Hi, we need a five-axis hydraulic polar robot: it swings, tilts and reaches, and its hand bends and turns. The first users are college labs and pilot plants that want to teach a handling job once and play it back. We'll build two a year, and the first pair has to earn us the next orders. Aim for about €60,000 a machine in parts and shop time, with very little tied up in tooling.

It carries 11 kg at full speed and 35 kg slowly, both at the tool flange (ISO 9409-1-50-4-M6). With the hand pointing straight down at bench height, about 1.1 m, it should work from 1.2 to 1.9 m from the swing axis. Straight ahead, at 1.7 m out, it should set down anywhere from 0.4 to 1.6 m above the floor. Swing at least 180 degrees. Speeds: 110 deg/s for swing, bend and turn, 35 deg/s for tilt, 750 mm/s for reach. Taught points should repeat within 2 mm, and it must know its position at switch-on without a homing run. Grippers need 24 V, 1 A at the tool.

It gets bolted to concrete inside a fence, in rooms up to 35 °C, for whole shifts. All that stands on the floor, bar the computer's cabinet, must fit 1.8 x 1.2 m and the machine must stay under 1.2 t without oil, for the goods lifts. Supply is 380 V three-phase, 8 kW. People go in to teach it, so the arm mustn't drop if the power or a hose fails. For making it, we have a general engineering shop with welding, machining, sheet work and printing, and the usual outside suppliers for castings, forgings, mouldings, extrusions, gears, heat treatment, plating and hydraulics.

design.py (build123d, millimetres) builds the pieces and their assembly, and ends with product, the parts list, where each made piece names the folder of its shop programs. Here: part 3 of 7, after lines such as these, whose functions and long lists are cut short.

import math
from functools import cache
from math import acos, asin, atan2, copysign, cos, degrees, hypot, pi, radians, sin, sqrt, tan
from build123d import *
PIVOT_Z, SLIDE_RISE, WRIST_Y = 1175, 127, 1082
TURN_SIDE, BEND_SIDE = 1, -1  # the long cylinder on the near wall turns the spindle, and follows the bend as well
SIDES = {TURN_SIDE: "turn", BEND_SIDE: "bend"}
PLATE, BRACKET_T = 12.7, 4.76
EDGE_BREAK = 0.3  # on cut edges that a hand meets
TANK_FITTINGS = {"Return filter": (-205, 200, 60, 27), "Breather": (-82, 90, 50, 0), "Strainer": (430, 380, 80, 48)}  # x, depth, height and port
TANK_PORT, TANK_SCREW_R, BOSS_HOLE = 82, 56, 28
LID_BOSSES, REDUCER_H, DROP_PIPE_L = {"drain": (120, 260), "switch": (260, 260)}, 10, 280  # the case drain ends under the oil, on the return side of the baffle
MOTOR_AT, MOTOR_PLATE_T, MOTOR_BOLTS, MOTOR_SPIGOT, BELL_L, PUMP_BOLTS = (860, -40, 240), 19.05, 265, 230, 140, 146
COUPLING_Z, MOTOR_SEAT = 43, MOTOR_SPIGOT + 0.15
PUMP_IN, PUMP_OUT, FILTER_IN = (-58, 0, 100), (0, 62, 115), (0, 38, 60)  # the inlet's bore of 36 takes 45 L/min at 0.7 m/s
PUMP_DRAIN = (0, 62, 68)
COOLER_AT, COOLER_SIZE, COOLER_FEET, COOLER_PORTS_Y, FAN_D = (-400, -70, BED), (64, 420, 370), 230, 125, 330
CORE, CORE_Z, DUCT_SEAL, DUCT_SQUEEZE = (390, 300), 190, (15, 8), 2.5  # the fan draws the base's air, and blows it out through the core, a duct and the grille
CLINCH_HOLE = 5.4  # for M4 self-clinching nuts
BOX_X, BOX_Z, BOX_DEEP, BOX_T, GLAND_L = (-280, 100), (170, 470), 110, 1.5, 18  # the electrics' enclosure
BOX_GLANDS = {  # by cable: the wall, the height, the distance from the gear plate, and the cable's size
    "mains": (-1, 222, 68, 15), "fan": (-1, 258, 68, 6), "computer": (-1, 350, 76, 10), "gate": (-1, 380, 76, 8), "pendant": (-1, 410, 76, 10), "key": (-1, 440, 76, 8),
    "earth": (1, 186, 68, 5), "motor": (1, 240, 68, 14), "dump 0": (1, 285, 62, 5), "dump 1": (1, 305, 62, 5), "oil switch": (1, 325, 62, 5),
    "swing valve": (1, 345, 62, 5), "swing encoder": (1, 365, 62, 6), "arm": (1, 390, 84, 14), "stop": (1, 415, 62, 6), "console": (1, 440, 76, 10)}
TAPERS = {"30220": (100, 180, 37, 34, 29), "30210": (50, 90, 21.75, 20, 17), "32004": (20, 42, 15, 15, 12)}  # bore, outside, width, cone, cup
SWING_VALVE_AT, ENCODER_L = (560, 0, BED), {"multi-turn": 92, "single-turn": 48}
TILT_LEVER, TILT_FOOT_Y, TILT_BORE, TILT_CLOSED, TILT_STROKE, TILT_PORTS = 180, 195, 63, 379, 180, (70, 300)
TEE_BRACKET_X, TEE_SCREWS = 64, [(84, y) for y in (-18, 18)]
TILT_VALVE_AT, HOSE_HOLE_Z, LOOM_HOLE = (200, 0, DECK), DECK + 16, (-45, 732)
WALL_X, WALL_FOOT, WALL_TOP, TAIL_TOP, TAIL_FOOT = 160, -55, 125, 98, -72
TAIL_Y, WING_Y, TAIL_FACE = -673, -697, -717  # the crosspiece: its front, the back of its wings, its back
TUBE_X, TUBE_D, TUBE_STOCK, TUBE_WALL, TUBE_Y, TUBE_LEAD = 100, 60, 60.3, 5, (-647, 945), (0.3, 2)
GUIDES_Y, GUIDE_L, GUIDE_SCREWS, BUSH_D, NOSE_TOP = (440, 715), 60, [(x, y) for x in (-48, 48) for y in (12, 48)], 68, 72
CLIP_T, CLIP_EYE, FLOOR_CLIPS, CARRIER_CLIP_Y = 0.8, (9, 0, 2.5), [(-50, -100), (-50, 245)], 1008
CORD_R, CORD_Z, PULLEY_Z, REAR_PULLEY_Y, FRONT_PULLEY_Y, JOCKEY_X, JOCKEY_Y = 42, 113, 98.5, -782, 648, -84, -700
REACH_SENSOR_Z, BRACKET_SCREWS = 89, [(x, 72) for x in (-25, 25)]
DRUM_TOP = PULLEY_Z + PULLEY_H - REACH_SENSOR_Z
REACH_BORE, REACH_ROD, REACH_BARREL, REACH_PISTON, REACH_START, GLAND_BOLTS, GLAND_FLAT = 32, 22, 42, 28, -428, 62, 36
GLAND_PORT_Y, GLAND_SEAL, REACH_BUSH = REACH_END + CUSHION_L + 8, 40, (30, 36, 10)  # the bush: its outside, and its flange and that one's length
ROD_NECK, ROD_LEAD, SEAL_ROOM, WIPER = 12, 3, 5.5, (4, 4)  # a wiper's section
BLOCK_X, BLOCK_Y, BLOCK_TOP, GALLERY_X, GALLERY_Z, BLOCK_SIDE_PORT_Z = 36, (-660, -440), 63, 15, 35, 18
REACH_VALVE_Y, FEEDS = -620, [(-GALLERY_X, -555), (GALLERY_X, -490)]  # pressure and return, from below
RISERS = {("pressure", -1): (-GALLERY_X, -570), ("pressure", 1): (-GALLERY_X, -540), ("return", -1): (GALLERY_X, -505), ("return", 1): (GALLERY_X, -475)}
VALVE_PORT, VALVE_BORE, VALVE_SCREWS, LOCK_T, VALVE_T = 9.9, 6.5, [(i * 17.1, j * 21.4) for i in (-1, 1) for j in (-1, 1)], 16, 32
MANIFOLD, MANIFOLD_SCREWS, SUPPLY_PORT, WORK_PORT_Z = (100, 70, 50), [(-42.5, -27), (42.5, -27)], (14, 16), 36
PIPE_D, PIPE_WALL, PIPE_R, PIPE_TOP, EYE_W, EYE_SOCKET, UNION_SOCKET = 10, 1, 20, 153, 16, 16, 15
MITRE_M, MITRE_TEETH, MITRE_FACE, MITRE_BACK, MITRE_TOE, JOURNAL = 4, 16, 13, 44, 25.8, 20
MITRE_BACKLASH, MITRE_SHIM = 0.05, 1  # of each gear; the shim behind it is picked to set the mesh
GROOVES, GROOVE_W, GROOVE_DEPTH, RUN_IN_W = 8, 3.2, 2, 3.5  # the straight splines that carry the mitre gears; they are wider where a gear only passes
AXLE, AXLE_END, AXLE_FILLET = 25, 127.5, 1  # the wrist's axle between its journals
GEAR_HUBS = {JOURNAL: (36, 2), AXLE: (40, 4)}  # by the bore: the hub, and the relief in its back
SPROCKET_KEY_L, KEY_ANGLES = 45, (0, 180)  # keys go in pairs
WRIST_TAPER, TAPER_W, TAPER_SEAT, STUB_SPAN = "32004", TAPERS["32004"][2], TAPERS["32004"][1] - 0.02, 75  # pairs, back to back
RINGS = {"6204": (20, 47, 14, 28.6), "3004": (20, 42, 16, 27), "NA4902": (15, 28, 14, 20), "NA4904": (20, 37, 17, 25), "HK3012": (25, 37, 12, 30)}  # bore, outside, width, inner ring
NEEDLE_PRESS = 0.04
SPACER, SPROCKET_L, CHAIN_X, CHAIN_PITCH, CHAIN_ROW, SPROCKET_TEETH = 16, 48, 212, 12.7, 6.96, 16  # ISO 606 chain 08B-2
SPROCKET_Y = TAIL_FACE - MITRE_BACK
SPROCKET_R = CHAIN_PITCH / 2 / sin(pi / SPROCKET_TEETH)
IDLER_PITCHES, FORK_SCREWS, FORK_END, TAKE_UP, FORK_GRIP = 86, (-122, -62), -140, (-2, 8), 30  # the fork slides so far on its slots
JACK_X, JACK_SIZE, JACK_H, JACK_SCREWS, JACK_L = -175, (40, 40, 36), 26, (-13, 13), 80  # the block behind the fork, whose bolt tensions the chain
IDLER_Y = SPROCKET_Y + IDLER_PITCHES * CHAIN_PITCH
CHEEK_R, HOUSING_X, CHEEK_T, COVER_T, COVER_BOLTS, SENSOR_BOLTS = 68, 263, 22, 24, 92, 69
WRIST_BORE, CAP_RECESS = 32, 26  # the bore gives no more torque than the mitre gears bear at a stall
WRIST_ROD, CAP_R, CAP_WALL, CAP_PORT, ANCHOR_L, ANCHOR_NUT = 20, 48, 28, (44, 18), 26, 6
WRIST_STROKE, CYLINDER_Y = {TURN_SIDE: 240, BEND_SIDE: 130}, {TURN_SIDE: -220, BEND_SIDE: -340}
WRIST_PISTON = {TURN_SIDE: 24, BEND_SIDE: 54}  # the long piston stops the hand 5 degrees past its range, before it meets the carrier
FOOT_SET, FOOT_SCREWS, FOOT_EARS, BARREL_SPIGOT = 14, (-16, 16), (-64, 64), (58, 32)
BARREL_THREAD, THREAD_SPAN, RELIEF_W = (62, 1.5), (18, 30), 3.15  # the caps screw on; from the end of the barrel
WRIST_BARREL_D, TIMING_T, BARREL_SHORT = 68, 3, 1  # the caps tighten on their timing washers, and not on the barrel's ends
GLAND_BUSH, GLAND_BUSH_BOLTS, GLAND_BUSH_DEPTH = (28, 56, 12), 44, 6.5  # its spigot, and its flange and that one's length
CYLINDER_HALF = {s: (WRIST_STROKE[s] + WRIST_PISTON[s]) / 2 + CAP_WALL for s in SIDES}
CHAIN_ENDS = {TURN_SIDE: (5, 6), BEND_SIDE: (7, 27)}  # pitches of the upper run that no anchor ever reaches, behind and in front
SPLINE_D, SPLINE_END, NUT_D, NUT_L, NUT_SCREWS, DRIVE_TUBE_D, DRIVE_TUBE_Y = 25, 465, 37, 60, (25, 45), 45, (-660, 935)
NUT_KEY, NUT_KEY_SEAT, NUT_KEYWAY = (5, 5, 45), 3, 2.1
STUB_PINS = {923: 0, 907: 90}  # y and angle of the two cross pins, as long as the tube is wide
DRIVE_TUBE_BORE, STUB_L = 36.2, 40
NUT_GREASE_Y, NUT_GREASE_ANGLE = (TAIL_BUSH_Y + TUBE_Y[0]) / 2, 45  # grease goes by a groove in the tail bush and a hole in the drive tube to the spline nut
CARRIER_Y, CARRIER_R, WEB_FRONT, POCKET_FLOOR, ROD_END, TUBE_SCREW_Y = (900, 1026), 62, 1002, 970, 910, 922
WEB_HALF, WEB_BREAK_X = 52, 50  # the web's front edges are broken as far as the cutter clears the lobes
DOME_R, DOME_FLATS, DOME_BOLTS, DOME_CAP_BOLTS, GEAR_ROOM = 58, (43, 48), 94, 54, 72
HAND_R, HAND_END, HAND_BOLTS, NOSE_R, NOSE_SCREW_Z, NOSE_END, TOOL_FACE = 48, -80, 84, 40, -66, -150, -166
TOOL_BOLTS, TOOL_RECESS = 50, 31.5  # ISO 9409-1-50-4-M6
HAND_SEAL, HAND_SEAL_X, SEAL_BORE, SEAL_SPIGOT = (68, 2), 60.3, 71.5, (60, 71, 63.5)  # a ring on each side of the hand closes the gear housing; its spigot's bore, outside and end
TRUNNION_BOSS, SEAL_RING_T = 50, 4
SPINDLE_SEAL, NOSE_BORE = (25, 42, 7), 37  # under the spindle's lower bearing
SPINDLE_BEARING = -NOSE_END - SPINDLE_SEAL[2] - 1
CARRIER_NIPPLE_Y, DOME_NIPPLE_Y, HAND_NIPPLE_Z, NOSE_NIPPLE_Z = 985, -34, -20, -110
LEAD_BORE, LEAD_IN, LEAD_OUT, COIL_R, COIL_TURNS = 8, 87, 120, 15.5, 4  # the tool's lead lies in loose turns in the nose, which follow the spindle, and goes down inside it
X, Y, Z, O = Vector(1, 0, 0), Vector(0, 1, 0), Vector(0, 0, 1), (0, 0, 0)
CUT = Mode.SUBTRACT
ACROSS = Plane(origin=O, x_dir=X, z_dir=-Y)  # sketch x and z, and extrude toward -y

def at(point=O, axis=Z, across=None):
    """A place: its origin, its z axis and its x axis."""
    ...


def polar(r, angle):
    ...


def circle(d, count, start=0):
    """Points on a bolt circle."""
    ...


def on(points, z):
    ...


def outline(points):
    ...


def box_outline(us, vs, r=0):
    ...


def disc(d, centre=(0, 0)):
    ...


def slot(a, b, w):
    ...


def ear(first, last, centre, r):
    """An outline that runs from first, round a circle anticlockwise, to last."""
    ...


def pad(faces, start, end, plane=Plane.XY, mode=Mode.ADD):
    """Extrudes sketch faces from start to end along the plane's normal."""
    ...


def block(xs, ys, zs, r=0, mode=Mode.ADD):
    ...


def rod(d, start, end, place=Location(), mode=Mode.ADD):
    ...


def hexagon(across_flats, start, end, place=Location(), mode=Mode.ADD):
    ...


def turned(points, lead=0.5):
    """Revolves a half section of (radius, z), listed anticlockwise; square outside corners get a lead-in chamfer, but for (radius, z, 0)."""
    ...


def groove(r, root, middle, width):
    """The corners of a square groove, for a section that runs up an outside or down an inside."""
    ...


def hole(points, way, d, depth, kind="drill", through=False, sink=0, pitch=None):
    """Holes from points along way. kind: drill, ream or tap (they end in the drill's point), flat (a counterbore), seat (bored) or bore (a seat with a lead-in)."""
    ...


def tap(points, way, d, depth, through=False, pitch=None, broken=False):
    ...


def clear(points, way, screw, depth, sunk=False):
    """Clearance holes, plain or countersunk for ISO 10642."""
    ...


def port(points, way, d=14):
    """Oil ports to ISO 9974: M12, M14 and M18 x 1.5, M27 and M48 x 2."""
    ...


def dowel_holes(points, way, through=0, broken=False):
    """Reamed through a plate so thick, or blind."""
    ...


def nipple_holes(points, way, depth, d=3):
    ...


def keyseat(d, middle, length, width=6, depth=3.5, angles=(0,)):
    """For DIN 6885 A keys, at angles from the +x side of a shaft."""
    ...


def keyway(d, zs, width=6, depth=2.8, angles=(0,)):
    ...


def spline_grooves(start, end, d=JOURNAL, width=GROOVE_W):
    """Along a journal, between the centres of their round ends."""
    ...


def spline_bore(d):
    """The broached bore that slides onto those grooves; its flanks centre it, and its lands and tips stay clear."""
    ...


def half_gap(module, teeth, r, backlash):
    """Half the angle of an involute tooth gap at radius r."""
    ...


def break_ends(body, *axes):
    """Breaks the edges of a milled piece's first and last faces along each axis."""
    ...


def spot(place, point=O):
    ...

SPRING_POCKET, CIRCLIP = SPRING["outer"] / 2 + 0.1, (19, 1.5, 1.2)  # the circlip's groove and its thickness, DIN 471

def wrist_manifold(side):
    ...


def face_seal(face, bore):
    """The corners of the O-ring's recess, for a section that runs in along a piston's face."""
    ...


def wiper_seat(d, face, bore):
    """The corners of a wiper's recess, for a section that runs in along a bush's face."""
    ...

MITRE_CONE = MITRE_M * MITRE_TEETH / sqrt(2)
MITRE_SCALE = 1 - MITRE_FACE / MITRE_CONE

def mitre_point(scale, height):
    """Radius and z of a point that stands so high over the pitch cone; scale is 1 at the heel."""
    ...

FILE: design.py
def mitre_gap(scale):
    """A tooth gap on the back cone, as Tredgold's spur gear of the same form has it, with a round root."""
    plane, teeth = Plane(origin=(mitre_point(scale, 0)[0], 0, mitre_point(scale, 0)[1]), x_dir=Y, z_dir=X - Z), MITRE_TEETH * sqrt(2)

    def flank(s):
        """Five points of the involute, for one arc under the pitch cone and one over it."""
        points = [polar(r, 90 - s * half_gap(MITRE_M, teeth, r, MITRE_BACKLASH)) for r in (MITRE_CONE + k * MITRE_M for k in (-0.7, -0.45, 0, 0.7, 1.5))]
        return [(scale * u, scale * (v - MITRE_CONE)) for u, v in points]
    left, right, arc = flank(-1)[::-1], flank(1), Edge.make_three_point_arc
    return plane * Face(Wire([arc(left[4], (0, -1.2 * MITRE_M * scale), right[0]), arc(*right[:3]), arc(*right[2:]), Edge.make_line(right[4], left[0]), arc(*left[:3]), arc(*left[2:])]))

@cache
def make_mitre_gear(d):
    with BuildPart() as part:
        heel, toe_r = mitre_point(1, -7), sqrt(2) * MITRE_SCALE * MITRE_CONE - MITRE_TOE
        back, pilot, relief, (hub, deep) = MITRE_SHIM - MITRE_BACK, d / 2 - GROOVE_DEPTH, d / 2 + 0.3, GEAR_HUBS[d]
        turned([(relief, back), (hub / 2, back), (hub / 2, heel[1]), heel, mitre_point(1, MITRE_M), mitre_point(MITRE_SCALE, MITRE_M), (toe_r, -MITRE_TOE),
                (pilot, -MITRE_TOE), (pilot, back + deep), (relief, back + deep)], 0)
        gap = loft([mitre_gap(MITRE_SCALE - 0.05), mitre_gap(1.05)], mode=Mode.PRIVATE)
        with PolarLocations(0, MITRE_TEETH):
            add(gap, mode=CUT)
        pad(spline_bore(d), back, 0, mode=CUT)
    return part.part


SHAFT_TIP = MITRE_TOE + 0.5  # the end washer bears on the hub, not on the shaft
END_GROOVES = (SHAFT_TIP - GROOVE_W, MITRE_BACK - MITRE_SHIM)


def mitre_end():
    """Splines and end thread of a shaft whose origin is its mitre gear's apex."""
    spline_grooves(*END_GROOVES)
    tap([(0, 0, SHAFT_TIP)], Z, 6, 14)


@cache
def make_end_washer():
    with BuildPart() as part:
        turned([(3.3, 0), (13, 0), (13, 5), (6.72, 5), (3.3, 1.58)])
    return part.part


SHAFT_COLLAR = HOUSING_X + 3 - TUBE_X


@cache
def make_sprocket_shaft():
    with BuildPart() as part:
        r, end = JOURNAL / 2, SHAFT_COLLAR + 14
        turned([(0, SHAFT_TIP), (r, SHAFT_TIP), (r, SHAFT_COLLAR), (14, SHAFT_COLLAR), (14, end), (5, end), (5, end - 21), (0, end - 24)])
        mitre_end()
        keyseat(JOURNAL, CHAIN_X - TUBE_X, SPROCKET_KEY_L, angles=KEY_ANGLES)
        tap([(0, 14, SHAFT_COLLAR + 4)], -Y, 4, 11, True)
    return part.part


def sprocket_gap():
    seat = [Vector(SPROCKET_R, 0) + Vector(*polar(4.35, a)) for a in (115, 180, 245)]
    mouth = [seat[0] + Vector(*polar(13, 25)), seat[2] + Vector(*polar(13, -25))]
    return Face(Wire([Edge.make_three_point_arc(*seat), Edge.make_line(seat[2], mouth[1]), Edge.make_line(mouth[1], mouth[0]), Edge.make_line(mouth[0], seat[0])]))


@cache
def make_sprocket(idler):
    with BuildPart() as part:
        r, half, tip, hub = (11, 16.5, SPROCKET_R + 2.7, 18) if idler else (JOURNAL / 2, SPROCKET_L / 2, SPROCKET_R + 2.7, 18)
        row = lambda z: [(tip - 4, z - 3.5), (tip, z - 2.5), (tip, z + 2.5), (tip - 4, z + 3.5)]
        turned([(r, -half), (hub, -half), (hub, -CHAIN_ROW - 3.5), *row(-CHAIN_ROW), (24, 3.5 - CHAIN_ROW), (24, CHAIN_ROW - 3.5), *row(CHAIN_ROW), (hub, CHAIN_ROW + 3.5), (hub, half), (r, half)])
        pad([Rot(0, 0, 360 * k / SPROCKET_TEETH) * sprocket_gap() for k in range(SPROCKET_TEETH)], -half, half, mode=CUT)
        if not idler:
            keyway(JOURNAL, (-half, half), angles=KEY_ANGLES)
    return part.part


FORK_GAP, FORK_T = (CHAIN_X - WALL_X - 17, CHAIN_X - WALL_X + 17), 75


def fork_slot():
    return box_outline((-46, 40), FORK_GAP, 8.5)


def fork_slots(wide):
    return [slot((x - TAKE_UP[1], 0), (x - TAKE_UP[0], 0), wide) for x in FORK_SCREWS]


@cache
def make_idler_fork():
    with BuildPart() as part:
        pad(Face(Wire([*ear((FORK_END, -20), (FORK_END, 20), (0, 0), 22), Edge.make_line((FORK_END, 20), (FORK_END, -20))])), 0, FORK_T)
        pad(fork_slot(), -30, 30, ACROSS, CUT)
        hole([(0, 0, FORK_T)], -Z, 16, FORK_T - FORK_GAP[1], "ream", True)
        tap([(0, 0, FORK_GAP[0])], -Z, 12, 22)
        pad(fork_slots(15), FORK_GRIP, FORK_T, mode=CUT)
        pad(fork_slots(9), 0, FORK_GRIP, mode=CUT)
    return part.part


@cache
def make_jack_block():
    with BuildPart() as part:
        long, wide, high = JACK_SIZE
        block((-long / 2, long / 2), (-wide / 2, wide / 2), (0, high))
        tap([(-long / 2, 0, JACK_H)], X, 10, long, True)
        clear([(0, y, high) for y in JACK_SCREWS], -Z, 8, high)
        dowel_holes([O], Z)
    return part.part


BARREL_SEAL = 7


@cache
def make_wrist_barrel(side):
    with BuildPart() as part:
        half, spigot, bore = CYLINDER_HALF[side] - CAP_WALL, BARREL_SPIGOT[0] / 2 - 0.03, WRIST_BORE / 2
        r, (start, stop) = BARREL_THREAD[0] / 2, THREAD_SPAN
        shoulder = BARREL_SPIGOT[1] + TIMING_T
        end = [(bore, BARREL_SHORT), (spigot, BARREL_SHORT), *groove(spigot, 26.5, BARREL_SEAL, 4), (spigot, start - 2), (r, start), (r, stop, 0), (r - 1.2, stop), (r - 1.2, stop + RELIEF_W), (r, stop + RELIEF_W, 0), (r, shoulder), (WRIST_BARREL_D / 2, shoulder)]
        turned([(p[0], p[1] - half, *p[2:]) for p in end] + [(p[0], half - p[1], *p[2:]) for p in end[::-1]], 1)
    return part.part


@cache
def make_timing_washer():
    """It is ground until the flats of a cylinder's two caps line up when they are tight"""
    with BuildPart() as part:
        rod(WRIST_BARREL_D, 0, TIMING_T)
        rod(BARREL_THREAD[0] + 0.4, 0, TIMING_T, mode=CUT)
    return part.part


CAP_SEAT = CHAIN_X - WALL_X - PLATE


@cache
def make_wrist_cap():
    with BuildPart() as part:
        r, socket, long = GLAND_BUSH[0] / 2, BARREL_SPIGOT[0] / 2, CAP_WALL + BARREL_SPIGOT[1]
        major, relief = BARREL_THREAD[0] / 2, CAP_WALL + THREAD_SPAN[0]
        turned([(r, 0), (CAP_R, 0, 3), (CAP_R, long), (major, long), *groove(major, major + 0.4, relief - RELIEF_W / 2, RELIEF_W)[:3], (major - BARREL_THREAD[1] / 2, relief - RELIEF_W), (socket, relief - RELIEF_W - 2),
                (socket, CAP_WALL), (CAP_RECESS / 2, CAP_WALL), (CAP_RECESS / 2, 14), (WRIST_ROD / 2 + 1, 14, 0), (WRIST_ROD / 2 + 1, GLAND_BUSH_DEPTH + SEAL_ROOM, 0), (r, GLAND_BUSH_DEPTH + SEAL_ROOM)])
        block((CAP_PORT[0], 50), (-40, 40), (0, long), mode=CUT)
        block((-50, -CAP_SEAT), (-40, 40), (0, long), mode=CUT)
        hole([(CAP_PORT[0], 0, CAP_PORT[1])], -X, 6, CAP_PORT[0] - CAP_RECESS / 2 + 1, through=True)
        port([(CAP_PORT[0], 0, CAP_PORT[1])], -X)
        tap([(-CAP_SEAT, y, FOOT_SET) for y in FOOT_SCREWS], X, 8, 14)
        tap(on(circle(GLAND_BUSH_BOLTS, 3, 60), 0), Z, 5, 9.5)
    return part.part


@cache
def make_gland_bush():
    with BuildPart() as part:
        (spigot, flange, high), bore = GLAND_BUSH, WRIST_ROD + 0.1
        turned([(bore / 2, -GLAND_BUSH_DEPTH), (spigot / 2 - 0.02, -GLAND_BUSH_DEPTH), (spigot / 2 - 0.02, 0), (flange / 2, 0), (flange / 2, high), *wiper_seat(WRIST_ROD, high, bore)])
        clear(on(circle(GLAND_BUSH_BOLTS, 3, 60), high), -Z, 5, high)
    return part.part


@cache
def make_cylinder_foot():
    with BuildPart() as part:
        pad(outline([(-14, -80, 12), (14, -80, 12), (26, -30), (26, 30), (14, 80, 12), (-14, 80, 12), (-26, 30), (-26, -30)]), 0, PLATE)
        pad([slot((-1, y), (1, y), 9) for y in FOOT_EARS], 0, PLATE, mode=CUT)  # the timing washers leave the caps a little off their places
        clear([(0, y, 0) for y in FOOT_SCREWS], Z, 8, PLATE, sunk=True)
    return part.part


@cache
def make_wrist_piston(side):
    with BuildPart() as part:
        r, half = WRIST_BORE / 2 - 0.04, WRIST_PISTON[side] / 2
        turned([(6.1, -half), (r, -half), *groove(r, WRIST_BORE / 2 - 2.5, 0, 4), (r, half), *face_seal(half, 12.2)])
    return part.part


@cache
def make_drive_tube():
    with BuildPart() as part:
        long = DRIVE_TUBE_Y[1] - DRIVE_TUBE_Y[0]
        rod(DRIVE_TUBE_D, 0, long)
        rod(DRIVE_TUBE_BORE, 0, long, mode=CUT)
        rod(NUT_D, 0, NUT_L + 1, mode=CUT)
        rod(NUT_D, long - STUB_L - 1, long, mode=CUT)
        keyway(NUT_D, (0, NUT_L), NUT_KEY[0], NUT_KEYWAY, KEY_ANGLES)
        hole([(*polar(DRIVE_TUBE_D / 2, NUT_GREASE_ANGLE), NUT_GREASE_Y - DRIVE_TUBE_Y[0])], polar(-1, NUT_GREASE_ANGLE), 3, 5, through=True)
        for s in (1, -1):
            tap([(0, s * DRIVE_TUBE_D / 2, z) for z in NUT_SCREWS], -s * Y, 6, 5, True)
        for y, angle in STUB_PINS.items():
            hole([(*polar(DRIVE_TUBE_D / 2, angle), y - DRIVE_TUBE_Y[0])], polar(-1, angle), 8, DRIVE_TUBE_D, "ream", True)
    return part.part


WRIST_BEARINGS_Y = (WRIST_Y - MITRE_BACK - SPACER - STUB_SPAN, WRIST_Y - MITRE_BACK - SPACER)


@cache
def make_drive_stub():
    with BuildPart() as part:
        r, seat, end, spigot = JOURNAL / 2, WRIST_Y - WRIST_BEARINGS_Y[0], WRIST_Y - DRIVE_TUBE_Y[1], NUT_D / 2 + 0.02
        turned([(0, SHAFT_TIP), (r, SHAFT_TIP), (r, seat), (13.3, seat), (13.3, end - 6), (22, end - 6), (22, end), (spigot, end), (spigot, end + STUB_L), (0, end + STUB_L)])
        mitre_end()
        for y, angle in STUB_PINS.items():
            hole([(*polar(spigot, angle), WRIST_Y - y)], polar(-1, angle), 8, 2 * spigot, "ream", True)
    return part.part


# ======== Wrist

@cache
def make_wrist_carrier():
    with BuildPart() as part:
        rear, front = CARRIER_Y
        lobes = [(s * TUBE_X, 0) for s in SIDES]
        pad([disc(2 * CARRIER_R, p) for p in lobes], -front, -rear, ACROSS)
        pad(box_outline((-TUBE_X, TUBE_X), (-WEB_HALF, WEB_HALF)), -front, -rear, ACROSS)
        fillet([e for e in part.edges().filter_by(Axis.Y) if abs(abs(e.center().Z) - WEB_HALF) < 0.01], 20)
        block((DOME_FLATS[0] - TUBE_X, TUBE_X - DOME_FLATS[0]), (WEB_FRONT, front), (-CARRIER_R, CARRIER_R), mode=CUT)
        chamfer([e for e in part.edges().filter_by(Axis.Y) if e.center().Y > WEB_FRONT and abs(abs(e.center().X) + DOME_FLATS[0] - TUBE_X) < 0.01], EDGE_BREAK)
        with BuildSketch(ACROSS.offset(-rear)):
            with Locations(lobes):
                with PolarLocations(0, 4, 45):
                    SlotArc(Edge.make_three_point_arc(*(polar(DOME_BOLTS / 2, a) for a in (-22, 0, 22))), 18)
        extrude(amount=rear - POCKET_FLOOR, mode=CUT)
        break_ends(part, Axis.Y)
        corners = [(WEB_FRONT - EDGE_BREAK, WEB_HALF), (WEB_FRONT, WEB_HALF), (WEB_FRONT, WEB_HALF - EDGE_BREAK)]
        pad([outline([(y, s * z) for y, z in corners]) for s in SIDES], -WEB_BREAK_X, WEB_BREAK_X, Plane.YZ, CUT)
        hole([(x, rear, z) for x, z in lobes], Y, TUBE_D + 0.04, TUBE_Y[1] - rear, "bore")
        hole([(x, front, z) for x, z in lobes], -Y, 36, front - TUBE_Y[1], "flat", True)
        hole([(x, front, z) for x, z in lobes], -Y, TAPER_SEAT, front - WRIST_BEARINGS_Y[1] + TAPER_W, "bore")
        hole([(x, TUBE_Y[1], z) for x, z in lobes], Y, TAPER_SEAT, WRIST_BEARINGS_Y[0] + TAPER_W - TUBE_Y[1], "bore")
        clear([(x + u, front, v) for x, z in lobes for u, v in circle(DOME_BOLTS, 4, 45)], -Y, 6, front - POCKET_FLOOR)
        hole([(0, rear, 0)], Y, REACH_ROD - 0.5, ROD_END - rear, "flat")
        hole([(0, WEB_FRONT, 0)], -Y, 20, WEB_FRONT - ROD_END - 25, "flat")
        clear([(0, rear, 0)], Y, 12, 40)
        nipple_holes([(x, CARRIER_NIPPLE_Y, -CARRIER_R) for x, z in lobes], Z, CARRIER_R - 17, 4)  # between the stubs' bearings
        tap([(BEND_SIDE * TUBE_X, CARRIER_CLIP_Y, -CARRIER_R)], Z, 4, 11)
        for s in SIDES:
            for way in (Z, s * X):
                mouth = Vector(s * TUBE_X, TUBE_SCREW_Y, 0) + way * CARRIER_R
                hole([mouth], -way, 9, 14, sink=10)
                tap([mouth], -way, 8, CARRIER_R - TUBE_D / 2 + 2, True)
    return part.part


@cache
def make_centring_ring():
    with BuildPart() as part:
        reach = CARRIER_Y[1] - WRIST_BEARINGS_Y[1]
        turned([(18, -reach), (TAPER_SEAT / 2 - 0.02, -reach), (TAPER_SEAT / 2 - 0.02, 0), (39.98, 0), (39.98, 4), (18, 4)])
    return part.part


@cache
def make_gear_housing():
    with BuildPart() as part:
        foot, (inner, outer), room = CARRIER_Y[1] - WRIST_Y, DOME_FLATS, GEAR_ROOM / 2
        turned([(40, foot), (DOME_R, foot), (DOME_R, DOME_R, DOME_R), (0, DOME_R), (0, -15), (24, -15), (room, -27), (room, foot + 4), (40, foot + 4)])
        block((outer, 60), (-60, 60), (foot, 60), mode=CUT)
        block((-60, -inner), (-60, 60), (foot, 60), mode=CUT)
        hole([(-inner, 0, 0)], X, SEAL_BORE, inner - 17, "bore")
        hole([(outer, 0, 0)], -X, 36, outer + 18, "flat", True)
        hole([(outer, 0, 0)], -X, *RINGS["3004"][1:3], "bore")
        tap([(outer, y, z) for y, z in circle(DOME_CAP_BOLTS, 4, 45)], -X, 4, 8)
        tap(on(circle(DOME_BOLTS, 4, 45), foot), Z, 6, 15)
        nipple_holes([(0, DOME_R, DOME_NIPPLE_Y)], -Y, DOME_R - room + 1)
    return part.part


@cache
def make_housing_cap():
    with BuildPart() as part:
        turned([(17, 0), (32, 0), (32, 5), (21, 5), (17, 14), (15, 14), (15, 24), (0, 24), (0, 7), (17, 7)])
        clear(on(circle(DOME_CAP_BOLTS, 4, 45), 5), -Z, 4, 5)
    return part.part


@cache
def make_hand_shell():
    with BuildPart() as part:
        pad(Face(Wire([*ear((HAND_R, HAND_END), (-HAND_R, HAND_END), (0, 0), HAND_R), Edge.make_line((-HAND_R, HAND_END), (HAND_R, HAND_END))])), -MITRE_BACK, MITRE_BACK, Plane.YZ)
        hole([(MITRE_BACK, 0, 0)], -X, GEAR_ROOM, 2 * MITRE_BACK, "bore", True)
        hole([(0, 0, HAND_END)], Z, GEAR_ROOM, -HAND_END - 16, "bore")
        for s in SIDES:
            tap([(s * MITRE_BACK, y, z) for y, z in circle(HAND_BOLTS, 6)], -s * X, 5, 10)
            clear([(0, s * HAND_R, NOSE_SCREW_Z)], -s * Y, 8, HAND_R - GEAR_ROOM / 2 + 1, sunk=True)
        nipple_holes([(0, HAND_R, HAND_NIPPLE_Z)], -Y, HAND_R - GEAR_ROOM / 2 + 1)
    return part.part


HAND_SIDE = MITRE_BACK + RINGS["HK3012"][2]
DOME_BEARING = TUBE_X + DOME_FLATS[1]
PILOT = (30, 30 + RINGS["NA4902"][2])


def seal_spigot():
    """The corners from the rim of a flange on the hand's side, over the spigot that reaches into the gear housing, to the floor inside it."""
    bore, outside, end = SEAL_SPIGOT
    return [(HAND_R, HAND_SIDE), (outside / 2, HAND_SIDE), *groove(outside / 2, HAND_SEAL[0] / 2, HAND_SEAL_X, 2.65), (outside / 2, end), (bore / 2, end), (bore / 2, HAND_SIDE - 0.2)]


@cache
def make_hand_cover():
    with BuildPart() as part:
        spigot, seat, room = GEAR_ROOM / 2 - 0.02, (RINGS["HK3012"][1] - NEEDLE_PRESS) / 2, GEAR_HUBS[AXLE][0] / 2 + 3
        turned([(room, MITRE_BACK - 3), (spigot, MITRE_BACK - 3), (spigot, MITRE_BACK), (HAND_R, MITRE_BACK), *seal_spigot(), (seat, HAND_SIDE - 0.2), (seat, MITRE_BACK + 0.2), (room, MITRE_BACK + 0.2)])
        clear(on(circle(HAND_BOLTS, 6), HAND_SIDE), -Z, 5, HAND_SIDE - MITRE_BACK, sunk=True)
    return part.part


@cache
def make_seal_ring():
    with BuildPart() as part:
        r, back = TRUNNION_BOSS / 2 + 0.02, HAND_SIDE - SEAL_RING_T
        turned([(r, back), (HAND_R, back), *seal_spigot(), (r, HAND_SIDE - 0.2)])
        clear(on(circle(HAND_BOLTS, 6), HAND_SIDE), -Z, 5, SEAL_RING_T, sunk=True)
    return part.part


TOE_SHIM = 2 * MITRE_SHIM  # the grooves run out under the shims before the turn gear
OUTER_TOE = TUBE_X - MITRE_TOE
TRUNNION_GROOVES, TURN_GROOVES = (HAND_SIDE + MITRE_SHIM + GEAR_HUBS[AXLE][1], OUTER_TOE + GROOVE_W), (MITRE_TOE, OUTER_TOE + GROOVE_W)
RUN_IN = (OUTER_TOE + GROOVE_W, AXLE_END + GROOVE_W)
AXLE_TIP = [(AXLE / 2, AXLE_END), (JOURNAL / 2, AXLE_END), (JOURNAL / 2, DOME_BEARING - 0.5), (0, DOME_BEARING - 0.5)]


def axle_end(seat):
    """Splines and end thread of either half of the wrist's axle."""
    spline_grooves(*seat, AXLE)
    spline_grooves(*RUN_IN, AXLE, RUN_IN_W)
    tap([(0, 0, DOME_BEARING - 0.5)], -Z, 6, 14)


@cache
def make_bend_trunnion():
    with BuildPart() as part:
        spigot, seat, boss, face = GEAR_ROOM / 2 - 0.02, (RINGS["NA4902"][1] - NEEDLE_PRESS) / 2, TRUNNION_BOSS / 2, HAND_SIDE - SEAL_RING_T
        turned([(seat, PILOT[0]), (21, PILOT[0]), (21, MITRE_BACK - 3), (spigot, MITRE_BACK - 3), (spigot, MITRE_BACK), (HAND_R, MITRE_BACK), (HAND_R, face), (boss, face), (boss, HAND_SIDE),
                (AXLE / 2, HAND_SIDE, AXLE_FILLET), *AXLE_TIP, (0, PILOT[1] + 1), (12, PILOT[1] + 1), (12, PILOT[1], 0), (seat, PILOT[1])])
        axle_end(TRUNNION_GROOVES)
        clear(on(circle(HAND_BOLTS, 6), face), -Z, 5, face - MITRE_BACK)
    return part.part


@cache
def make_turn_shaft():
    with BuildPart() as part:
        pilot, collar, shoulder = RINGS["NA4902"][0] / 2, AXLE / 2 + 3, MITRE_TOE - TOE_SHIM
        turned([(0, -PILOT[1]), (pilot, -PILOT[1]), (pilot, -PILOT[0]), (9.8, -PILOT[0]), (9.8, -PILOT[0] + 3), (collar, -PILOT[0] + 3), (collar, shoulder), (AXLE / 2, shoulder), *AXLE_TIP])
        axle_end(TURN_GROOVES)
    return part.part


@cache
def make_long_spacer():
    with BuildPart() as part:
        r, end, step = AXLE / 2, DOME_BEARING - RINGS["3004"][2], AXLE_END + 0.5
        turned([(r + 0.05, OUTER_TOE), (r + 2.5, OUTER_TOE), (r + 2.5, end - 1), (13.25, end - 1), (13.25, end), (JOURNAL / 2 + 0.05, end), (JOURNAL / 2 + 0.05, step), (r + 0.05, step)])
    return part.part


@cache
def make_spindle_nose():
    with BuildPart() as part:
        spigot, seat, bore, top, cup = GEAR_ROOM / 2 - 0.02, TAPER_SEAT / 2, NOSE_BORE / 2, -MITRE_BACK, TAPER_W - SPINDLE_BEARING
        turned([(seat, NOSE_END), (36, NOSE_END), (NOSE_R, NOSE_END + 30), (NOSE_R, HAND_END), (spigot, HAND_END), (spigot, top), (seat, top), (seat, top - TAPER_W), (bore, top - TAPER_W), (bore, cup), (seat, cup)])
        for s in SIDES:
            tap([(0, s * spigot, NOSE_SCREW_Z)], -s * Y, 8, spigot - bore + 1, True)
        tap([(-NOSE_R, 0, -LEAD_IN)], X, 8, NOSE_R - bore + 1, True)  # for the lead's gland
        nipple_holes([(-NOSE_R, 0, NOSE_NIPPLE_Z)], X, NOSE_R - bore + 1)
    return part.part


@cache
def make_spindle_spacer():
    """It is faced at assembly to set the preload."""
    with BuildPart() as part:
        bore, r, start, end = JOURNAL / 2 + 0.05, SPINDLE_SEAL[0] / 2, MITRE_BACK + TAPER_W, SPINDLE_BEARING - TAPER_W
        turned([(bore, start), (r, start), (r, end), (bore, end)])
        hole([(-r, 0, LEAD_OUT)], X, LEAD_BORE, r - bore + 1.5, through=True)
    return part.part


@cache
def make_spindle():
    with BuildPart() as part:
        r, face, neck, collar = JOURNAL / 2, -TOOL_FACE, 2 - NOSE_END, SPINDLE_SEAL[0] / 2
        turned([(0, SHAFT_TIP), (r, SHAFT_TIP), (r, SPINDLE_BEARING), (collar, SPINDLE_BEARING), (collar, neck), (35, neck), (35, face), (TOOL_RECESS / 2, face), (TOOL_RECESS / 2, face - 6), (0, face - 6)])
        mitre_end()
        tap(on(circle(TOOL_BOLTS, 4, 45), face), -Z, 6, face - neck, True)
        hole([(TOOL_BOLTS / 2, 0, face)], -Z, 6, face - neck, "ream", True)
        hole([(0, 0, face - 6)], -Z, LEAD_BORE, face - 6 - LEAD_OUT + 5)
        hole([(-r, 0, LEAD_OUT)], X, LEAD_BORE, r - 1)
    return part.part


@cache
def make_tool_stub():
    with BuildPart() as part:
        turned([(LEAD_BORE / 2, -4), (TOOL_RECESS / 2 - 0.02, -4), (TOOL_RECESS / 2 - 0.02, 0), (32, 0), (32, 6), (12, 6), (12, 46), (LEAD_BORE / 2, 46)])
        clear(on(circle(TOOL_BOLTS, 4, 45), 6), -Z, 6, 6, sunk=True)
    return part.part


# ======== Copper lines. An end is a banjo eye on a port's face (its place has the stem along x), or an upright union.

def eye_mouth(place):
    return spot(place, (EYE_SOCKET, 0, EYE_W / 2))


def line_ends(name):
    """The places of the fittings at a line's two ends, and the corners between them."""
    if name == "Reach line":
        eyes = [at((-BLOCK_X, REACH_VALVE_Y + VALVE_PORT, BLOCK_SIDE_PORT_Z), -X, Z), at((-GLAND_FLAT, GLAND_PORT_Y, 0), -X, Z)]
        return eyes, [(eye_mouth(e).X, eye_mouth(e).Y, NOSE_TOP) for e in eyes]
    side, kind = 1 if name.startswith("Near") else -1, name.split()[1]
    manifold = wrist_manifold(side)
    if kind in ("pressure", "return"):
        riser = RISERS[kind, side]
        top = spot(manifold, (side * SUPPLY_PORT[0] * (1 if kind == "return" else -1), MANIFOLD[1] / 2, SUPPLY_PORT[1]))
        return [at(top, Z, Vector(*riser, top.Z) - top), at((*riser, BLOCK_TOP))], [(*riser, top.Z + EYE_W / 2)]
    end = 1 if kind == "front" else -1
    stem = Vector(-side * 0.4 * (end > 0), 0, 1)
    eyes = [at(spot(manifold, (end * side * MANIFOLD[0] / 2, end * side * VALVE_PORT, WORK_PORT_Z)), end * Y, stem),
            at((side * (CHAIN_X + CAP_PORT[0]), CYLINDER_Y[side] + end * (CYLINDER_HALF[side] - CAP_PORT[1]), SPROCKET_R), side * X, Z)]
    start, finish = eye_mouth(eyes[0]), eye_mouth(eyes[1])
    knee = start + stem * (PIPE_TOP - start.Z)
    return eyes, [knee, (knee.X, finish.Y, PIPE_TOP), (finish.X, finish.Y, PIPE_TOP)]


def line_points(name):
    (first, last), corners = line_ends(name)
    union = name.split()[1] in ("pressure", "return")
    return [eye_mouth(first), *map(Vector, corners), spot(last, (0, 0, UNION_SOCKET)) if union else eye_mouth(last)]


@cache
def make_line(name):
    with BuildPart() as part:
        points = line_points(name)
        with BuildLine():
            FilletPolyline(*points, radius=PIPE_R)
        with BuildSketch(Plane(points[0], z_dir=points[1] - points[0])):
            Circle(PIPE_D / 2)
            Circle(PIPE_D / 2 - PIPE_WALL, mode=CUT)
        sweep()
    return part.part


@cache
def make_straight_line(long):
    with BuildPart() as part:
        rod(PIPE_D, 0, long)
        rod(PIPE_D - 2 * PIPE_WALL, 0, long, mode=CUT)
    return part.part


# ======== Bought parts, to their catalogue sizes

HEADS = {3: (5.5, 2.5), 4: (7, 3), 5: (8.5, 4), 6: (10, 5), 8: (13, 6), 10: (16, 8), 12: (18, 10), 16: (24, 14)}  # head and key of ISO 4762; a hexagon is as wide
NUTS = {4: 3.2, 10: 8.4, 12: 10.8}  # the heights of ISO 4032


@cache
def make_standard(name):
    with BuildPart() as part:
        norm, size = name.split()
        d, long = ([float(v) for v in size.lstrip("M").split("x")] + [0])[:2]
        head, key = HEADS[d]
        if norm in ("ISO4032", "ISO4035"):
            hexagon(head, 0, NUTS[d] if norm == "ISO4032" else d / 2)
            rod(d, 0, d, mode=CUT)
        elif norm == "CLINCH":
            turned([(d / 2, -0.9), (CLINCH_HOLE / 2, -0.9), (CLINCH_HOLE / 2, 0), (3.95, 0), (3.95, 2), (d / 2, 2)], 0)
        elif norm == "ISO2338":
            turned([(0, 0), (d / 2, 0), (d / 2, long), (0, long)], min(d / 10, 0.8))
        elif norm == "ISO4017":
            rod(d, -long, 0)
            hexagon(head, 0, 0.625 * d)
        else:
            top = {"ISO4762": [(d / 2, 0), (head / 2, 0), (head / 2, 0.9 * d), (0.45 * head, d), (0, d)],
                   "ISO7380": [(d / 2, 0), (0.95 * d, 0), (0.95 * d, 0.1 * d), (0.75 * d, 0.38 * d), (0.4 * d, 0.55 * d), (0, 0.55 * d)],
                   "ISO10642": [(d / 2, -0.62 * d), (1.12 * d, 0), (0, 0)]}.get(norm, [(d / 2, 0), (0, 0)])
            turned([(0, -long), (d / 2 - 0.5, -long), (d / 2, 0.5 - long), *top], 0)
            if norm != "ROD":
                hexagon(key if norm == "ISO4762" else d / 2, top[-1][1] - 0.45 * d, top[-1][1], mode=CUT)
    return part.part


@cache
def make_ring(bore, outside, width, start=0):
    with BuildPart() as part:
        rod(outside, start, start + width)
        rod(bore, start, start + width, mode=CUT)
    return part.part


def make_bearing_ring(code, inner):
    bore, outside, width, between = RINGS[code]
    short = 0.3 * (code == "HK3012")  # a drawn cup is under its nominal width
    return make_ring(bore, between, width) if inner else make_ring(between + 0.1, outside, width - short, short / 2)


@cache
def make_taper_ring(code, cone):
    with BuildPart() as part:
        bore, outside, width, cone_w, cup_w = TAPERS[code]
        race = lambda z: outside / 2 - max(0.15 * (outside - bore), 1.5 + cup_w * tan(radians(15))) + z * tan(radians(15))
        if cone:  # with its rollers and cage
            turned([(bore / 2, width - cone_w), (race(width - cone_w) - 0.04, width - cone_w), (race(cup_w) - 0.04, cup_w), (race(cup_w) - 3, width - 2), (bore * 0.66, width - 2), (bore * 0.66, width), (bore / 2, width)], 0)
        else:
            turned([(race(0), 0), (outside / 2, 0), (outside / 2, cup_w), (race(cup_w), cup_w)])
    return part.part


@cache
def make_o_ring(bore, cord):
    with BuildPart() as part:
        Torus((bore + cord) / 2, cord / 2)
    return part.part


@cache
def make_rod_seal(d):
    with BuildPart() as part:
        turned([(d / 2, 0), (d / 2 + 4, 0), (d / 2 + 4.25, 5), (d / 2 + 3, 5), (d / 2 + 2, 4), (d / 2 + 1, 5), (d / 2 - 0.3, 5)], 0)
    return part.part


@cache
def make_wiper(d):
    with BuildPart() as part:
        r, (wide, high) = d / 2, WIPER
        turned([(r + 1, -high), (r + wide + 0.05, -high), (r + wide + 0.05, 0), (r + 2.2, 0), (r + 1.2, -1), (r + 0.4, 0), (r - 0.2, 0)], 0)
    return part.part


@cache
def make_shaft_seal(d, bore, width, foot):
    with BuildPart() as part:
        r, rim, t, top = d / 2, bore / 2 + 0.1, min(3, width / 4), foot + width  # t: its wall
        turned([(r + t, foot), (rim - t / 3, foot), (rim, foot + 2 * t / 3), (rim, top), (rim - t, top), (rim - t, foot + t), (r + 5 * t / 3, foot + t), (r + 4 * t / 3, top - t / 3), (r + t / 3, top - t / 3), (r - 0.3, top - t)], 0)
    return part.part


@cache
def make_circlip():
    with BuildPart() as part:
        pad([disc(CIRCLIP[0] + 4.2, (-0.5, 0)), box_outline((9, 13.5), (-4.5, 4.5), 1.5)], 0, CIRCLIP[2])
        pad([disc(CIRCLIP[0]), box_outline((5, 14), (-0.6, 0.6)), *(disc(2, (11.6, 2.6 * s)) for s in SIDES)], 0, CIRCLIP[2], mode=CUT)
    return part.part


@cache
def make_grommet(bore, hole_d, wall):
    with BuildPart() as part:
        r = hole_d / 2
        turned([(bore / 2, -2), (r + 2, -2), (r + 2, 0), (r, 0), (r, wall), (r + 2, wall), (r + 2, wall + 2), (bore / 2, wall + 2)])
    return part.part


@cache
def make_key(width, high, long):
    with BuildPart() as part:
        pad(slot((0, (width - long) / 2), (0, (long - width) / 2), width), 0, high, Plane.YZ)
    return part.part


@cache
def make_shaft_nut(d, outside, high):
    with BuildPart() as part:
        turned([(d / 2, 0), (outside / 2 - 5, 0), (outside / 2, 3), (outside / 2, high), (d / 2, high)], 0)
        pad([Rot(0, 0, a) * box_outline((outside / 2 - 3.5, outside), (-4, 4)) for a in range(0, 360, 90)], 0, high, mode=CUT)
    return part.part


@cache
def make_panel_nut(d, across_flats, high):
    with BuildPart() as part:
        hexagon(across_flats, 0, high)
        rod(d, 0, high, mode=CUT)
    return part.part


@cache
def make_shoulder_screw(d, long, thread, thread_l):
    with BuildPart() as part:
        turned([(0, -long - thread_l), (thread / 2, -long - thread_l), (thread / 2, -long), (d / 2 - 0.03, -long), (d / 2 - 0.03, 0), (0.75 * d, 0), (0.75 * d, 0.7 * d), (0, 0.7 * d)])
        hexagon(d / 2, 0.3 * d, 0.7 * d, mode=CUT)
    return part.part


@cache
def make_encoder_case(kind, sprung):
    with BuildPart() as part:
        end = -ENCODER_L[kind]
        front = [(28, -5), (40, -5), (40, 0), (18, 0), (18, 5)]
        if sprung:  # the case rides on its shaft, and a diaphragm holds it to the flange
            front = [(28, -3), (30.5, -3), (30.5, -5), (40, -5), (40, 0), (30.5, 0), (30.5, -2.5), (28, -2.5), (28, -1), (17, -1), (17, 5)]
        turned([(5.05, -10), (0, -10), (0, end), (21, end), (21, end + 10), (28, end + 12), *front, (5.05, 5)], 0)
        pad([disc(4.5, p) for p in circle(SENSOR_BOLTS, 3)], -5, 0, mode=CUT)
        pad([disc(7, p) for p in circle(46, 4, 45)], end + 2, end + 14)  # terminal posts
    return part.part

@cache
def make_encoder_shaft(threaded):
    with BuildPart() as part:
        rod(9.98, -9.9, DRUM_TOP - 1 if threaded else 25)
        if threaded:
            rod(14, 6, PULLEY_Z - REACH_SENSOR_Z)
            rod(8, DRUM_TOP - 1, DRUM_TOP + 10)
    return part.part


@cache
def make_servo_valve():
    with BuildPart() as part:
        block((-35, 35), (-28, 28), (0, VALVE_T), 3)
        block((-24, 24), (-15, 15), (VALVE_T, VALVE_T + 22), 6)  # the torque motor's cap
        block((-14, 14), (-7, 7), (VALVE_T + 21, VALVE_T + 22), 1, CUT)
        rod(16, 20, 33, at((0, 0, VALVE_T + 11), X))  # its connector
        pad([disc(6.6, p) for p in VALVE_SCREWS], 0, VALVE_T, mode=CUT)
        pad([disc(VALVE_BORE, p) for p in circle(2 * VALVE_PORT, 4)], 0, 12, mode=CUT)
    return part.part


@cache
def make_sandwich_valve(high):
    with BuildPart() as part:
        block((-35, 35), (-28, 28), (0, high), 3)
        pad([disc(6.6, p) for p in VALVE_SCREWS] + [disc(VALVE_BORE, p) for p in circle(2 * VALVE_PORT, 4)], 0, high, mode=CUT)
    return part.part


@cache
def make_banjo_eye(hose):
    with BuildPart() as part:
        stem = at((0, 0, EYE_W / 2), X)
        turned([(0, 0), (10, 0), (12, 3), (12, EYE_W - 3), (10, EYE_W), (0, EYE_W)], 0)
        rod(15, 0, BANJO_END_L - 1 if hose else EYE_SOCKET + 10, stem)
        if hose:  # a swivel nut and a crimped ferrule
            hexagon(19, 26, 42, stem)
            rod(HOSE_ENDS[14][1] + 3, 48, BANJO_END_L, stem)
        rod(14.2, 0, EYE_W, mode=CUT)
        rod(18, 4, EYE_W - 4, mode=CUT)
        rod(7, 0, BANJO_END_L if hose else EYE_SOCKET, stem, CUT)
        if not hose:
            rod(PIPE_D + 0.1, EYE_SOCKET, EYE_SOCKET + 10, stem, CUT)
    return part.part


@cache
def make_banjo_bolt(head, bled=False):
    with BuildPart() as part:
        rod(14, -EYE_W - 10, 0)
        hexagon(19, 0, head)
        rod(8, -EYE_W - 10, head if bled else -3, mode=CUT)
        rod(6, -8, 8, at((0, 0, -EYE_W / 2), X), CUT)
    return part.part


@cache
def make_union():
    with BuildPart() as part:
        rod(14, -10, 27)
        hexagon(19, 0, 8)
        hexagon(19, 12, 27)
        rod(7, -10, UNION_SOCKET, mode=CUT)
        rod(PIPE_D, UNION_SOCKET, 27, mode=CUT)
    return part.part


HOSE_ENDS = {14: (19, 16, 50), 18: (24, 19, 56), 27: (32, 28, 70), 48: (55, 50, 95)}  # by the port's thread: the adaptor's hexagon, the hose, and the length of both parts
HOSE_CONES = {14: (16, 19, 7), 18: (18, 22, 9), 27: (30, 36, 18), 48: (52, 60, 36)}  # the 24 degree cone's thread (ISO 8434-1, series L), its nut and its bore
CONE_Z, BANJO_END_L = (10, 19), 90


def thread_depth(d):
    return 15 if d > 20 else 10


@cache
def make_adaptor(d):
    with BuildPart() as part:
        cone, nut, bore = HOSE_CONES[d]
        rod(d, -thread_depth(d), 0)
        hexagon(HOSE_ENDS[d][0], 0, 8)
        rod(cone, 8, CONE_Z[1])
        rod(bore, -thread_depth(d), CONE_Z[1], mode=CUT)
    return part.part


@cache
def make_hose_end(d):
    with BuildPart() as part:
        (flats, hose, long), (cone, nut, bore) = HOSE_ENDS[d], HOSE_CONES[d]
        hexagon(nut, CONE_Z[0], 25)
        rod(hose - 3, 25, 28)
        rod(hose + 3, 28, long)
        rod(cone, *CONE_Z, mode=CUT)
        rod(bore, CONE_Z[1], long, mode=CUT)
    return part.part


@cache
def make_gauge_coupling():
    with BuildPart() as part:
        rod(14, -10, 0)
        hexagon(19, 0, 8)
        turned([(0, 8), (8, 8), (8, 22), (4, 22), (4, 34), (0, 34)])
        rod(2, -10, 34, mode=CUT)
    return part.part


@cache
def make_bleed_valve():
    with BuildPart() as part:
        turned([(0, -5), (4, -5), (4, 0), (6, 0), (6, 26, 2), (0, 26)], 0)
        hexagon(13, 0, 7)
    return part.part


TEE_TOP, TEE_END, TEE_SOCKET = 35, TEE_BRACKET_X + 26, 10
TILT_FEED_L = TILT_VALVE_AT[0] - MANIFOLD[1] / 2 - UNION_SOCKET - TEE_END + TEE_SOCKET


@cache
def make_hose_tee():
    with BuildPart() as part:
        rod(22, 11 - TEE_TOP, TEE_TOP - 11)
        rod(HOSE_CONES[18][0], -TEE_TOP, TEE_TOP)
        rod(16, 0, TEE_END, at(O, X))
        hexagon(22, TEE_BRACKET_X - 7, TEE_BRACKET_X, at(O, X, Z))
        rod(9, -TEE_TOP, TEE_TOP, mode=CUT)
        rod(8, 0, TEE_END, at(O, X), CUT)
        rod(PIPE_D, TEE_END - TEE_SOCKET, TEE_END, at(O, X), CUT)
    return part.part


@cache
def make_line_nut():
    with BuildPart() as part:
        hexagon(19, -9, 6)
        rod(16, -9, 0, mode=CUT)
        rod(PIPE_D, 0, 6, mode=CUT)
    return part.part


@cache
def make_screw_plug(d):
    with BuildPart() as part:
        turned([(0, -thread_depth(d)), (d / 2, -thread_depth(d)), (d / 2, 0), (d / 2 + 2.5, 0), (d / 2 + 2.5, 3), (0, 3)])
        hexagon(d // 2, -3, 3, mode=CUT)
    return part.part


@cache
def make_reducer():
    with BuildPart() as part:
        rod(27, -thread_depth(27), 0)
        hexagon(32, 0, REDUCER_H)
        rod(14, -thread_depth(27), REDUCER_H, mode=CUT)
    return part.part


@cache
def make_tilt_barrel():
    with BuildPart() as part:
        rod(60, -17.5, 17.5, at(O, X))
        block((-17.5, 17.5), (-22, 22), (0, 36))
        turned([(0, 34), (37.5, 34), (37.5, TILT_CLOSED - 60), (32, TILT_CLOSED - 60), (32, TILT_CLOSED - 50), (0, TILT_CLOSED - 50)], 2)
        for z in TILT_PORTS:
            rod(28, 0, 46, at((0, 0, z), X))
        rod(36.1, 60, TILT_CLOSED, mode=CUT)
        rod(30.04, -20, 20, at(O, X), CUT)
        port([(46, 0, z) for z in TILT_PORTS], -X)
    return part.part


@cache
def make_tilt_rod():
    with BuildPart() as part:
        rod(60, -17.5, 17.5, at(O, X))
        block((-17.5, 17.5), (-20, 20), (-42, 0))
        rod(36, 60 - TILT_CLOSED, -42)
        rod(30.04, -20, 20, at(O, X), CUT)
    return part.part


def spline_tracks(d, start, end, mode):
    pad([disc(d, p) for p in circle(SPLINE_D, 3, 90)], start, end, mode=mode)


@cache
def make_spline_shaft():
    with BuildPart() as part:
        seat, end = TAIL_Y - SPROCKET_Y, SPLINE_END - SPROCKET_Y
        turned([(0, SHAFT_TIP), (JOURNAL / 2, SHAFT_TIP), (JOURNAL / 2, seat), (SPLINE_D / 2, seat), (SPLINE_D / 2, end), (0, end)])
        spline_tracks(6.1, seat + 8, end, CUT)
        mitre_end()
    return part.part


@cache
def make_spline_nut():
    with BuildPart() as part:
        rod(NUT_D - 0.1, 0, NUT_L)
        rod(SPLINE_D + 0.1, 0, NUT_L, mode=CUT)
        spline_tracks(6, 0, NUT_L, Mode.ADD)  # the rows of balls
        keyseat(NUT_D, NUT_L / 2, NUT_KEY[2], NUT_KEY[0], NUT_KEY_SEAT, KEY_ANGLES)
        for place in (at((0, 0, z), s * Y) for z in NUT_SCREWS for s in (1, -1)):
            rod(6.1, NUT_D / 2 - 2, NUT_D, place, CUT)  # spotted through the tube for its set screws
        oil, start = at((0, 0, NUT_L / 2), polar(1, NUT_GREASE_ANGLE), Z), NUT_GREASE_Y - DRIVE_TUBE_Y[0] - NUT_L / 2
        pad(slot((start, 0), (0, 0), 3), NUT_D / 2 - 1.2, NUT_D, Plane(oil), CUT)  # the groove to its oil hole
        rod(2, 0, NUT_D, oil, CUT)
    return part.part


@cache
def make_chain_anchor():
    with BuildPart() as part:
        rod(12, -24, 0)
        hexagon(19, 0, 7)
        block((-14, 14), (-6.5, 6.5), (7, ANCHOR_L), 2)
    return part.part


@cache
def make_chain(side):
    """From behind the cylinder round the tail sprocket, along the lower run and round the idler; y and z as on the boom."""
    behind, ahead = CHAIN_ENDS[side]
    step, wrap = 360 / SPROCKET_TEETH, SPROCKET_TEETH // 2
    pins = [(SPROCKET_Y + k * CHAIN_PITCH, SPROCKET_R) for k in range(behind, 0, -1)]
    pins += [(SPROCKET_Y + u, v) for u, v in (polar(SPROCKET_R, 90 + k * step) for k in range(wrap))]
    pins += [(SPROCKET_Y + k * CHAIN_PITCH, -SPROCKET_R) for k in range(IDLER_PITCHES)]
    pins += [(IDLER_Y + u, v) for u, v in (polar(SPROCKET_R, k * step - 90) for k in range(wrap))]
    pins += [(IDLER_Y - k * CHAIN_PITCH, SPROCKET_R) for k in range(ahead + 1)]
    plates = [slot(a, b, 11.4) for a, b in zip(pins, pins[1:])]
    with BuildPart() as part:
        for start, end in ((-14.4, -12.6), (12.6, 14.4)):
            pad(plates[::2], start, end, Plane.YZ)
        for start, end in ((-12.5, -10.9), (-3, 3), (10.9, 12.5)):
            pad(plates[1::2], start, end, Plane.YZ)
        pad([disc(8.5, p) for p in pins], -13.5, 13.5, Plane.YZ)
    return part.part


@cache
def make_pump_motor():
    with BuildPart() as part:
        turned([(0, -425), (100, -425), (130, -400), (130, -310), (112, -310), (112, -14), (150, -14), (150, 0), (MOTOR_SPIGOT / 2, 0), (MOTOR_SPIGOT / 2, 4), (19.05, 4), (19.05, -20), (0, -20)], 0)
        pad([Rot(0, 0, 15 * k + 7.5) * box_outline((108, 129), (-2, 2)) for k in range(24)], -305, -55)
        block((-60, 60), (100, 188), (-200, -80), 8)  # terminal box
        pad([disc(15, p) for p in circle(MOTOR_BOLTS, 4, 45)], -14, 0, mode=CUT)
    return part.part


@cache
def make_motor_shaft():
    with BuildPart() as part:
        rod(38, -19.9, 80)
        block((0, 22), (-5, 5), (8, 78))
    return part.part


@cache
def make_bell_housing():
    with BuildPart() as part:
        turned([(85, -4), (MOTOR_SPIGOT / 2, -4), (MOTOR_SPIGOT / 2, 0), (150, 0), (150, 14), (105, 14), (92, BELL_L), (50.85, BELL_L), (50.85, BELL_L - 22), (75, BELL_L - 22)], 0)
        pad([disc(13.5, p) for p in circle(MOTOR_BOLTS, 4)], 0, 14, mode=CUT)
        tap(on(circle(PUMP_BOLTS, 2), BELL_L), -Z, 12, 22, True)
        rod(10, 60, 110, at((0, 0, COUPLING_Z + 80 - MOTOR_PLATE_T), Y), CUT)  # for the key of the coupling's set screw
    return part.part


@cache
def make_coupling():
    with BuildPart() as part:
        turned([(19.02, 0), (40, 0), (40, 32), (38, 32), (38, 50), (40, 50), (40, 107), (11.02, 107), (11.02, 37), (19.02, 37)])
        block((0, 22.3), (-5.02, 5.02), (0, 37), mode=CUT)
        block((0, 13.8), (-3.02, 3.02), (37, 107), mode=CUT)
        tap([(-40, 0, 18)], X, 8, 22, True)
        tap([(0, 40, 80)], -Y, 8, 30, True)
    return part.part


@cache
def make_vane_pump():
    with BuildPart() as part:
        pad(slot((-PUMP_BOLTS / 2 + 45, 0), (PUMP_BOLTS / 2 - 45, 0), 120), 0, 14)  # SAE B flange
        pad([disc(30, p) for p in circle(PUMP_BOLTS, 2)], 0, 14)
        turned([(11.05, -8), (50.8, -8), (50.8, 0), (55, 0), (55, 160), (0, 160), (0, 30), (11.05, 30)], 0)
        rod(22.1, 0, 14, mode=CUT)
        block((-58, 58), (-62, 62), (50, 150), 14)
        pad([disc(13.5, p) for p in circle(PUMP_BOLTS, 2)], 0, 14, mode=CUT)
        port([PUMP_OUT], -Y, 27)
        port([PUMP_IN], X, 48)
        port([PUMP_DRAIN], -Y)
    return part.part


@cache
def make_pump_shaft():
    with BuildPart() as part:
        rod(22, -70, 29.9)
        block((0, 13.5), (-3, 3), (-68, -36))
    return part.part


@cache
def make_pressure_filter():
    with BuildPart() as part:
        rod(27, -15, 0)
        hexagon(36, 0, 20)
        block((-38, 38), (-38, 38), (20, 100), 8)
        rod(68, 30, 210, at((0, 0, FILTER_IN[2]), X))
        rod(18, -15, FILTER_IN[2] + 9, mode=CUT)
        rod(16, 0, FILTER_IN[1], at((0, 0, FILTER_IN[2]), Y), CUT)
        port([FILTER_IN], -Y, 27)
        port([(0, 0, 100)], -Z)  # the gauge's tapping, before the element
    return part.part


@cache
def make_accumulator():
    with BuildPart() as part:
        turned([(0, -15), (13.5, -15), (13.5, 0), (22, 0), (22, 50), (84, 50, 60), (84, 505, 60), (12, 505), (12, 535), (0, 535)], 0)
        hexagon(46, 0, 22)
    return part.part


@cache
def make_cartridge(solenoid):
    with BuildPart() as part:
        turned([(0, -58), (7.95, -58), (7.95, -15), (13.5, -15), (13.5, 0), (9, 0), (9, 70), (0, 70)], 0)
        hexagon(32, 0, 14)
        rod(38 if solenoid else 30, 18 if solenoid else 55, 68)
    return part.part


def tank_port(name):
    x, below, above, port_d = TANK_FITTINGS[name]
    return at((42, 0, above - port_d / 2 - 11), X)


@cache
def make_tank_unit(name):
    with BuildPart() as part:
        x, below, above, port_d = TANK_FITTINGS[name]
        turned([(0, -below), (36, -below), (36, 0), (42, 0), (42, above, 4), (0, above)], 0)
        pad(slot((0, 25 - TANK_SCREW_R), (0, TANK_SCREW_R - 25), 86), 0, 8)
        pad([disc(6.6, (0, s * TANK_SCREW_R)) for s in SIDES], 0, 8, mode=CUT)
        if port_d:
            rod(port_d + 12, -30, 0, tank_port(name))
            port([spot(tank_port(name))], -X, port_d)
    return part.part


OIL_SWITCH_H = 45


@cache
def make_oil_switch():
    with BuildPart() as part:
        turned([(0, -200), (4, -200), (4, -165), (11, -165, 3), (11, -135, 3), (4, -135), (4, -15), (13.5, -15), (13.5, 0), (14, 0), (14, OIL_SWITCH_H, 3), (0, OIL_SWITCH_H)], 0)  # bulb, float and head
        hexagon(32, 0, 10)
    return part.part


@cache
def make_sight_glass():
    with BuildPart() as part:
        rod(27, -15, 0)
        hexagon(32, 0, 9)
        rod(20, 7, 9, mode=CUT)
    return part.part


@cache
def make_cooler():
    with BuildPart() as part:
        (half, wide), high, fan = (size / 2 for size in COOLER_SIZE[:2]), COOLER_SIZE[2], at((0, 0, CORE_Z), X)
        block((-half, half), (-wide, wide), (0, high))
        block((-half, half), (-COOLER_FEET - 14, COOLER_FEET + 14), (0, 5))
        pad([box_outline((-CORE[0] / 2, CORE[0] / 2), (z + 5, z + 15)) for z in range(CORE_Z - CORE[1] // 2, CORE_Z + CORE[1] // 2, 20)], -half, half, Plane.YZ, CUT)
        rod(FAN_D + 20, half, half + 30, fan)
        rod(FAN_D, half, half + 30, fan, CUT)
        block((half + 26, half + 30), (-FAN_D / 2 - 7, FAN_D / 2 + 7), (CORE_Z - 10, CORE_Z + 10))
        rod(90, half + 4, 100, fan)
        pad([disc(9, (0, s * COOLER_FEET)) for s in SIDES], 0, 5, mode=CUT)
        port([(0, s * COOLER_PORTS_Y, high) for s in SIDES], -Z, 27)
    return part.part


@cache
def make_duct_seal():
    with BuildPart() as part:
        wide, thick = DUCT_SEAL
        block(*((-size / 2 - wide, size / 2 + wide) for size in CORE), (0, thick))
        block(*((-size / 2, size / 2) for size in CORE), (0, thick), mode=CUT)
    return part.part


@cache
def make_eared_box(reach, wide, high, screw):
    with BuildPart() as part:
        block((8 - reach, reach - 8), (-wide / 2, wide / 2), (0, high), 2)
        block((-reach - 6, reach + 6), (-10, 10), (0, 3))
        pad([disc(screw + 0.5, (s * reach, 0)) for s in SIDES], 0, 3, mode=CUT)
    return part.part


def box_gland(name):
    side, z, high, d = BOX_GLANDS[name]
    return at((BOX_X[side > 0], z, high), side * X)
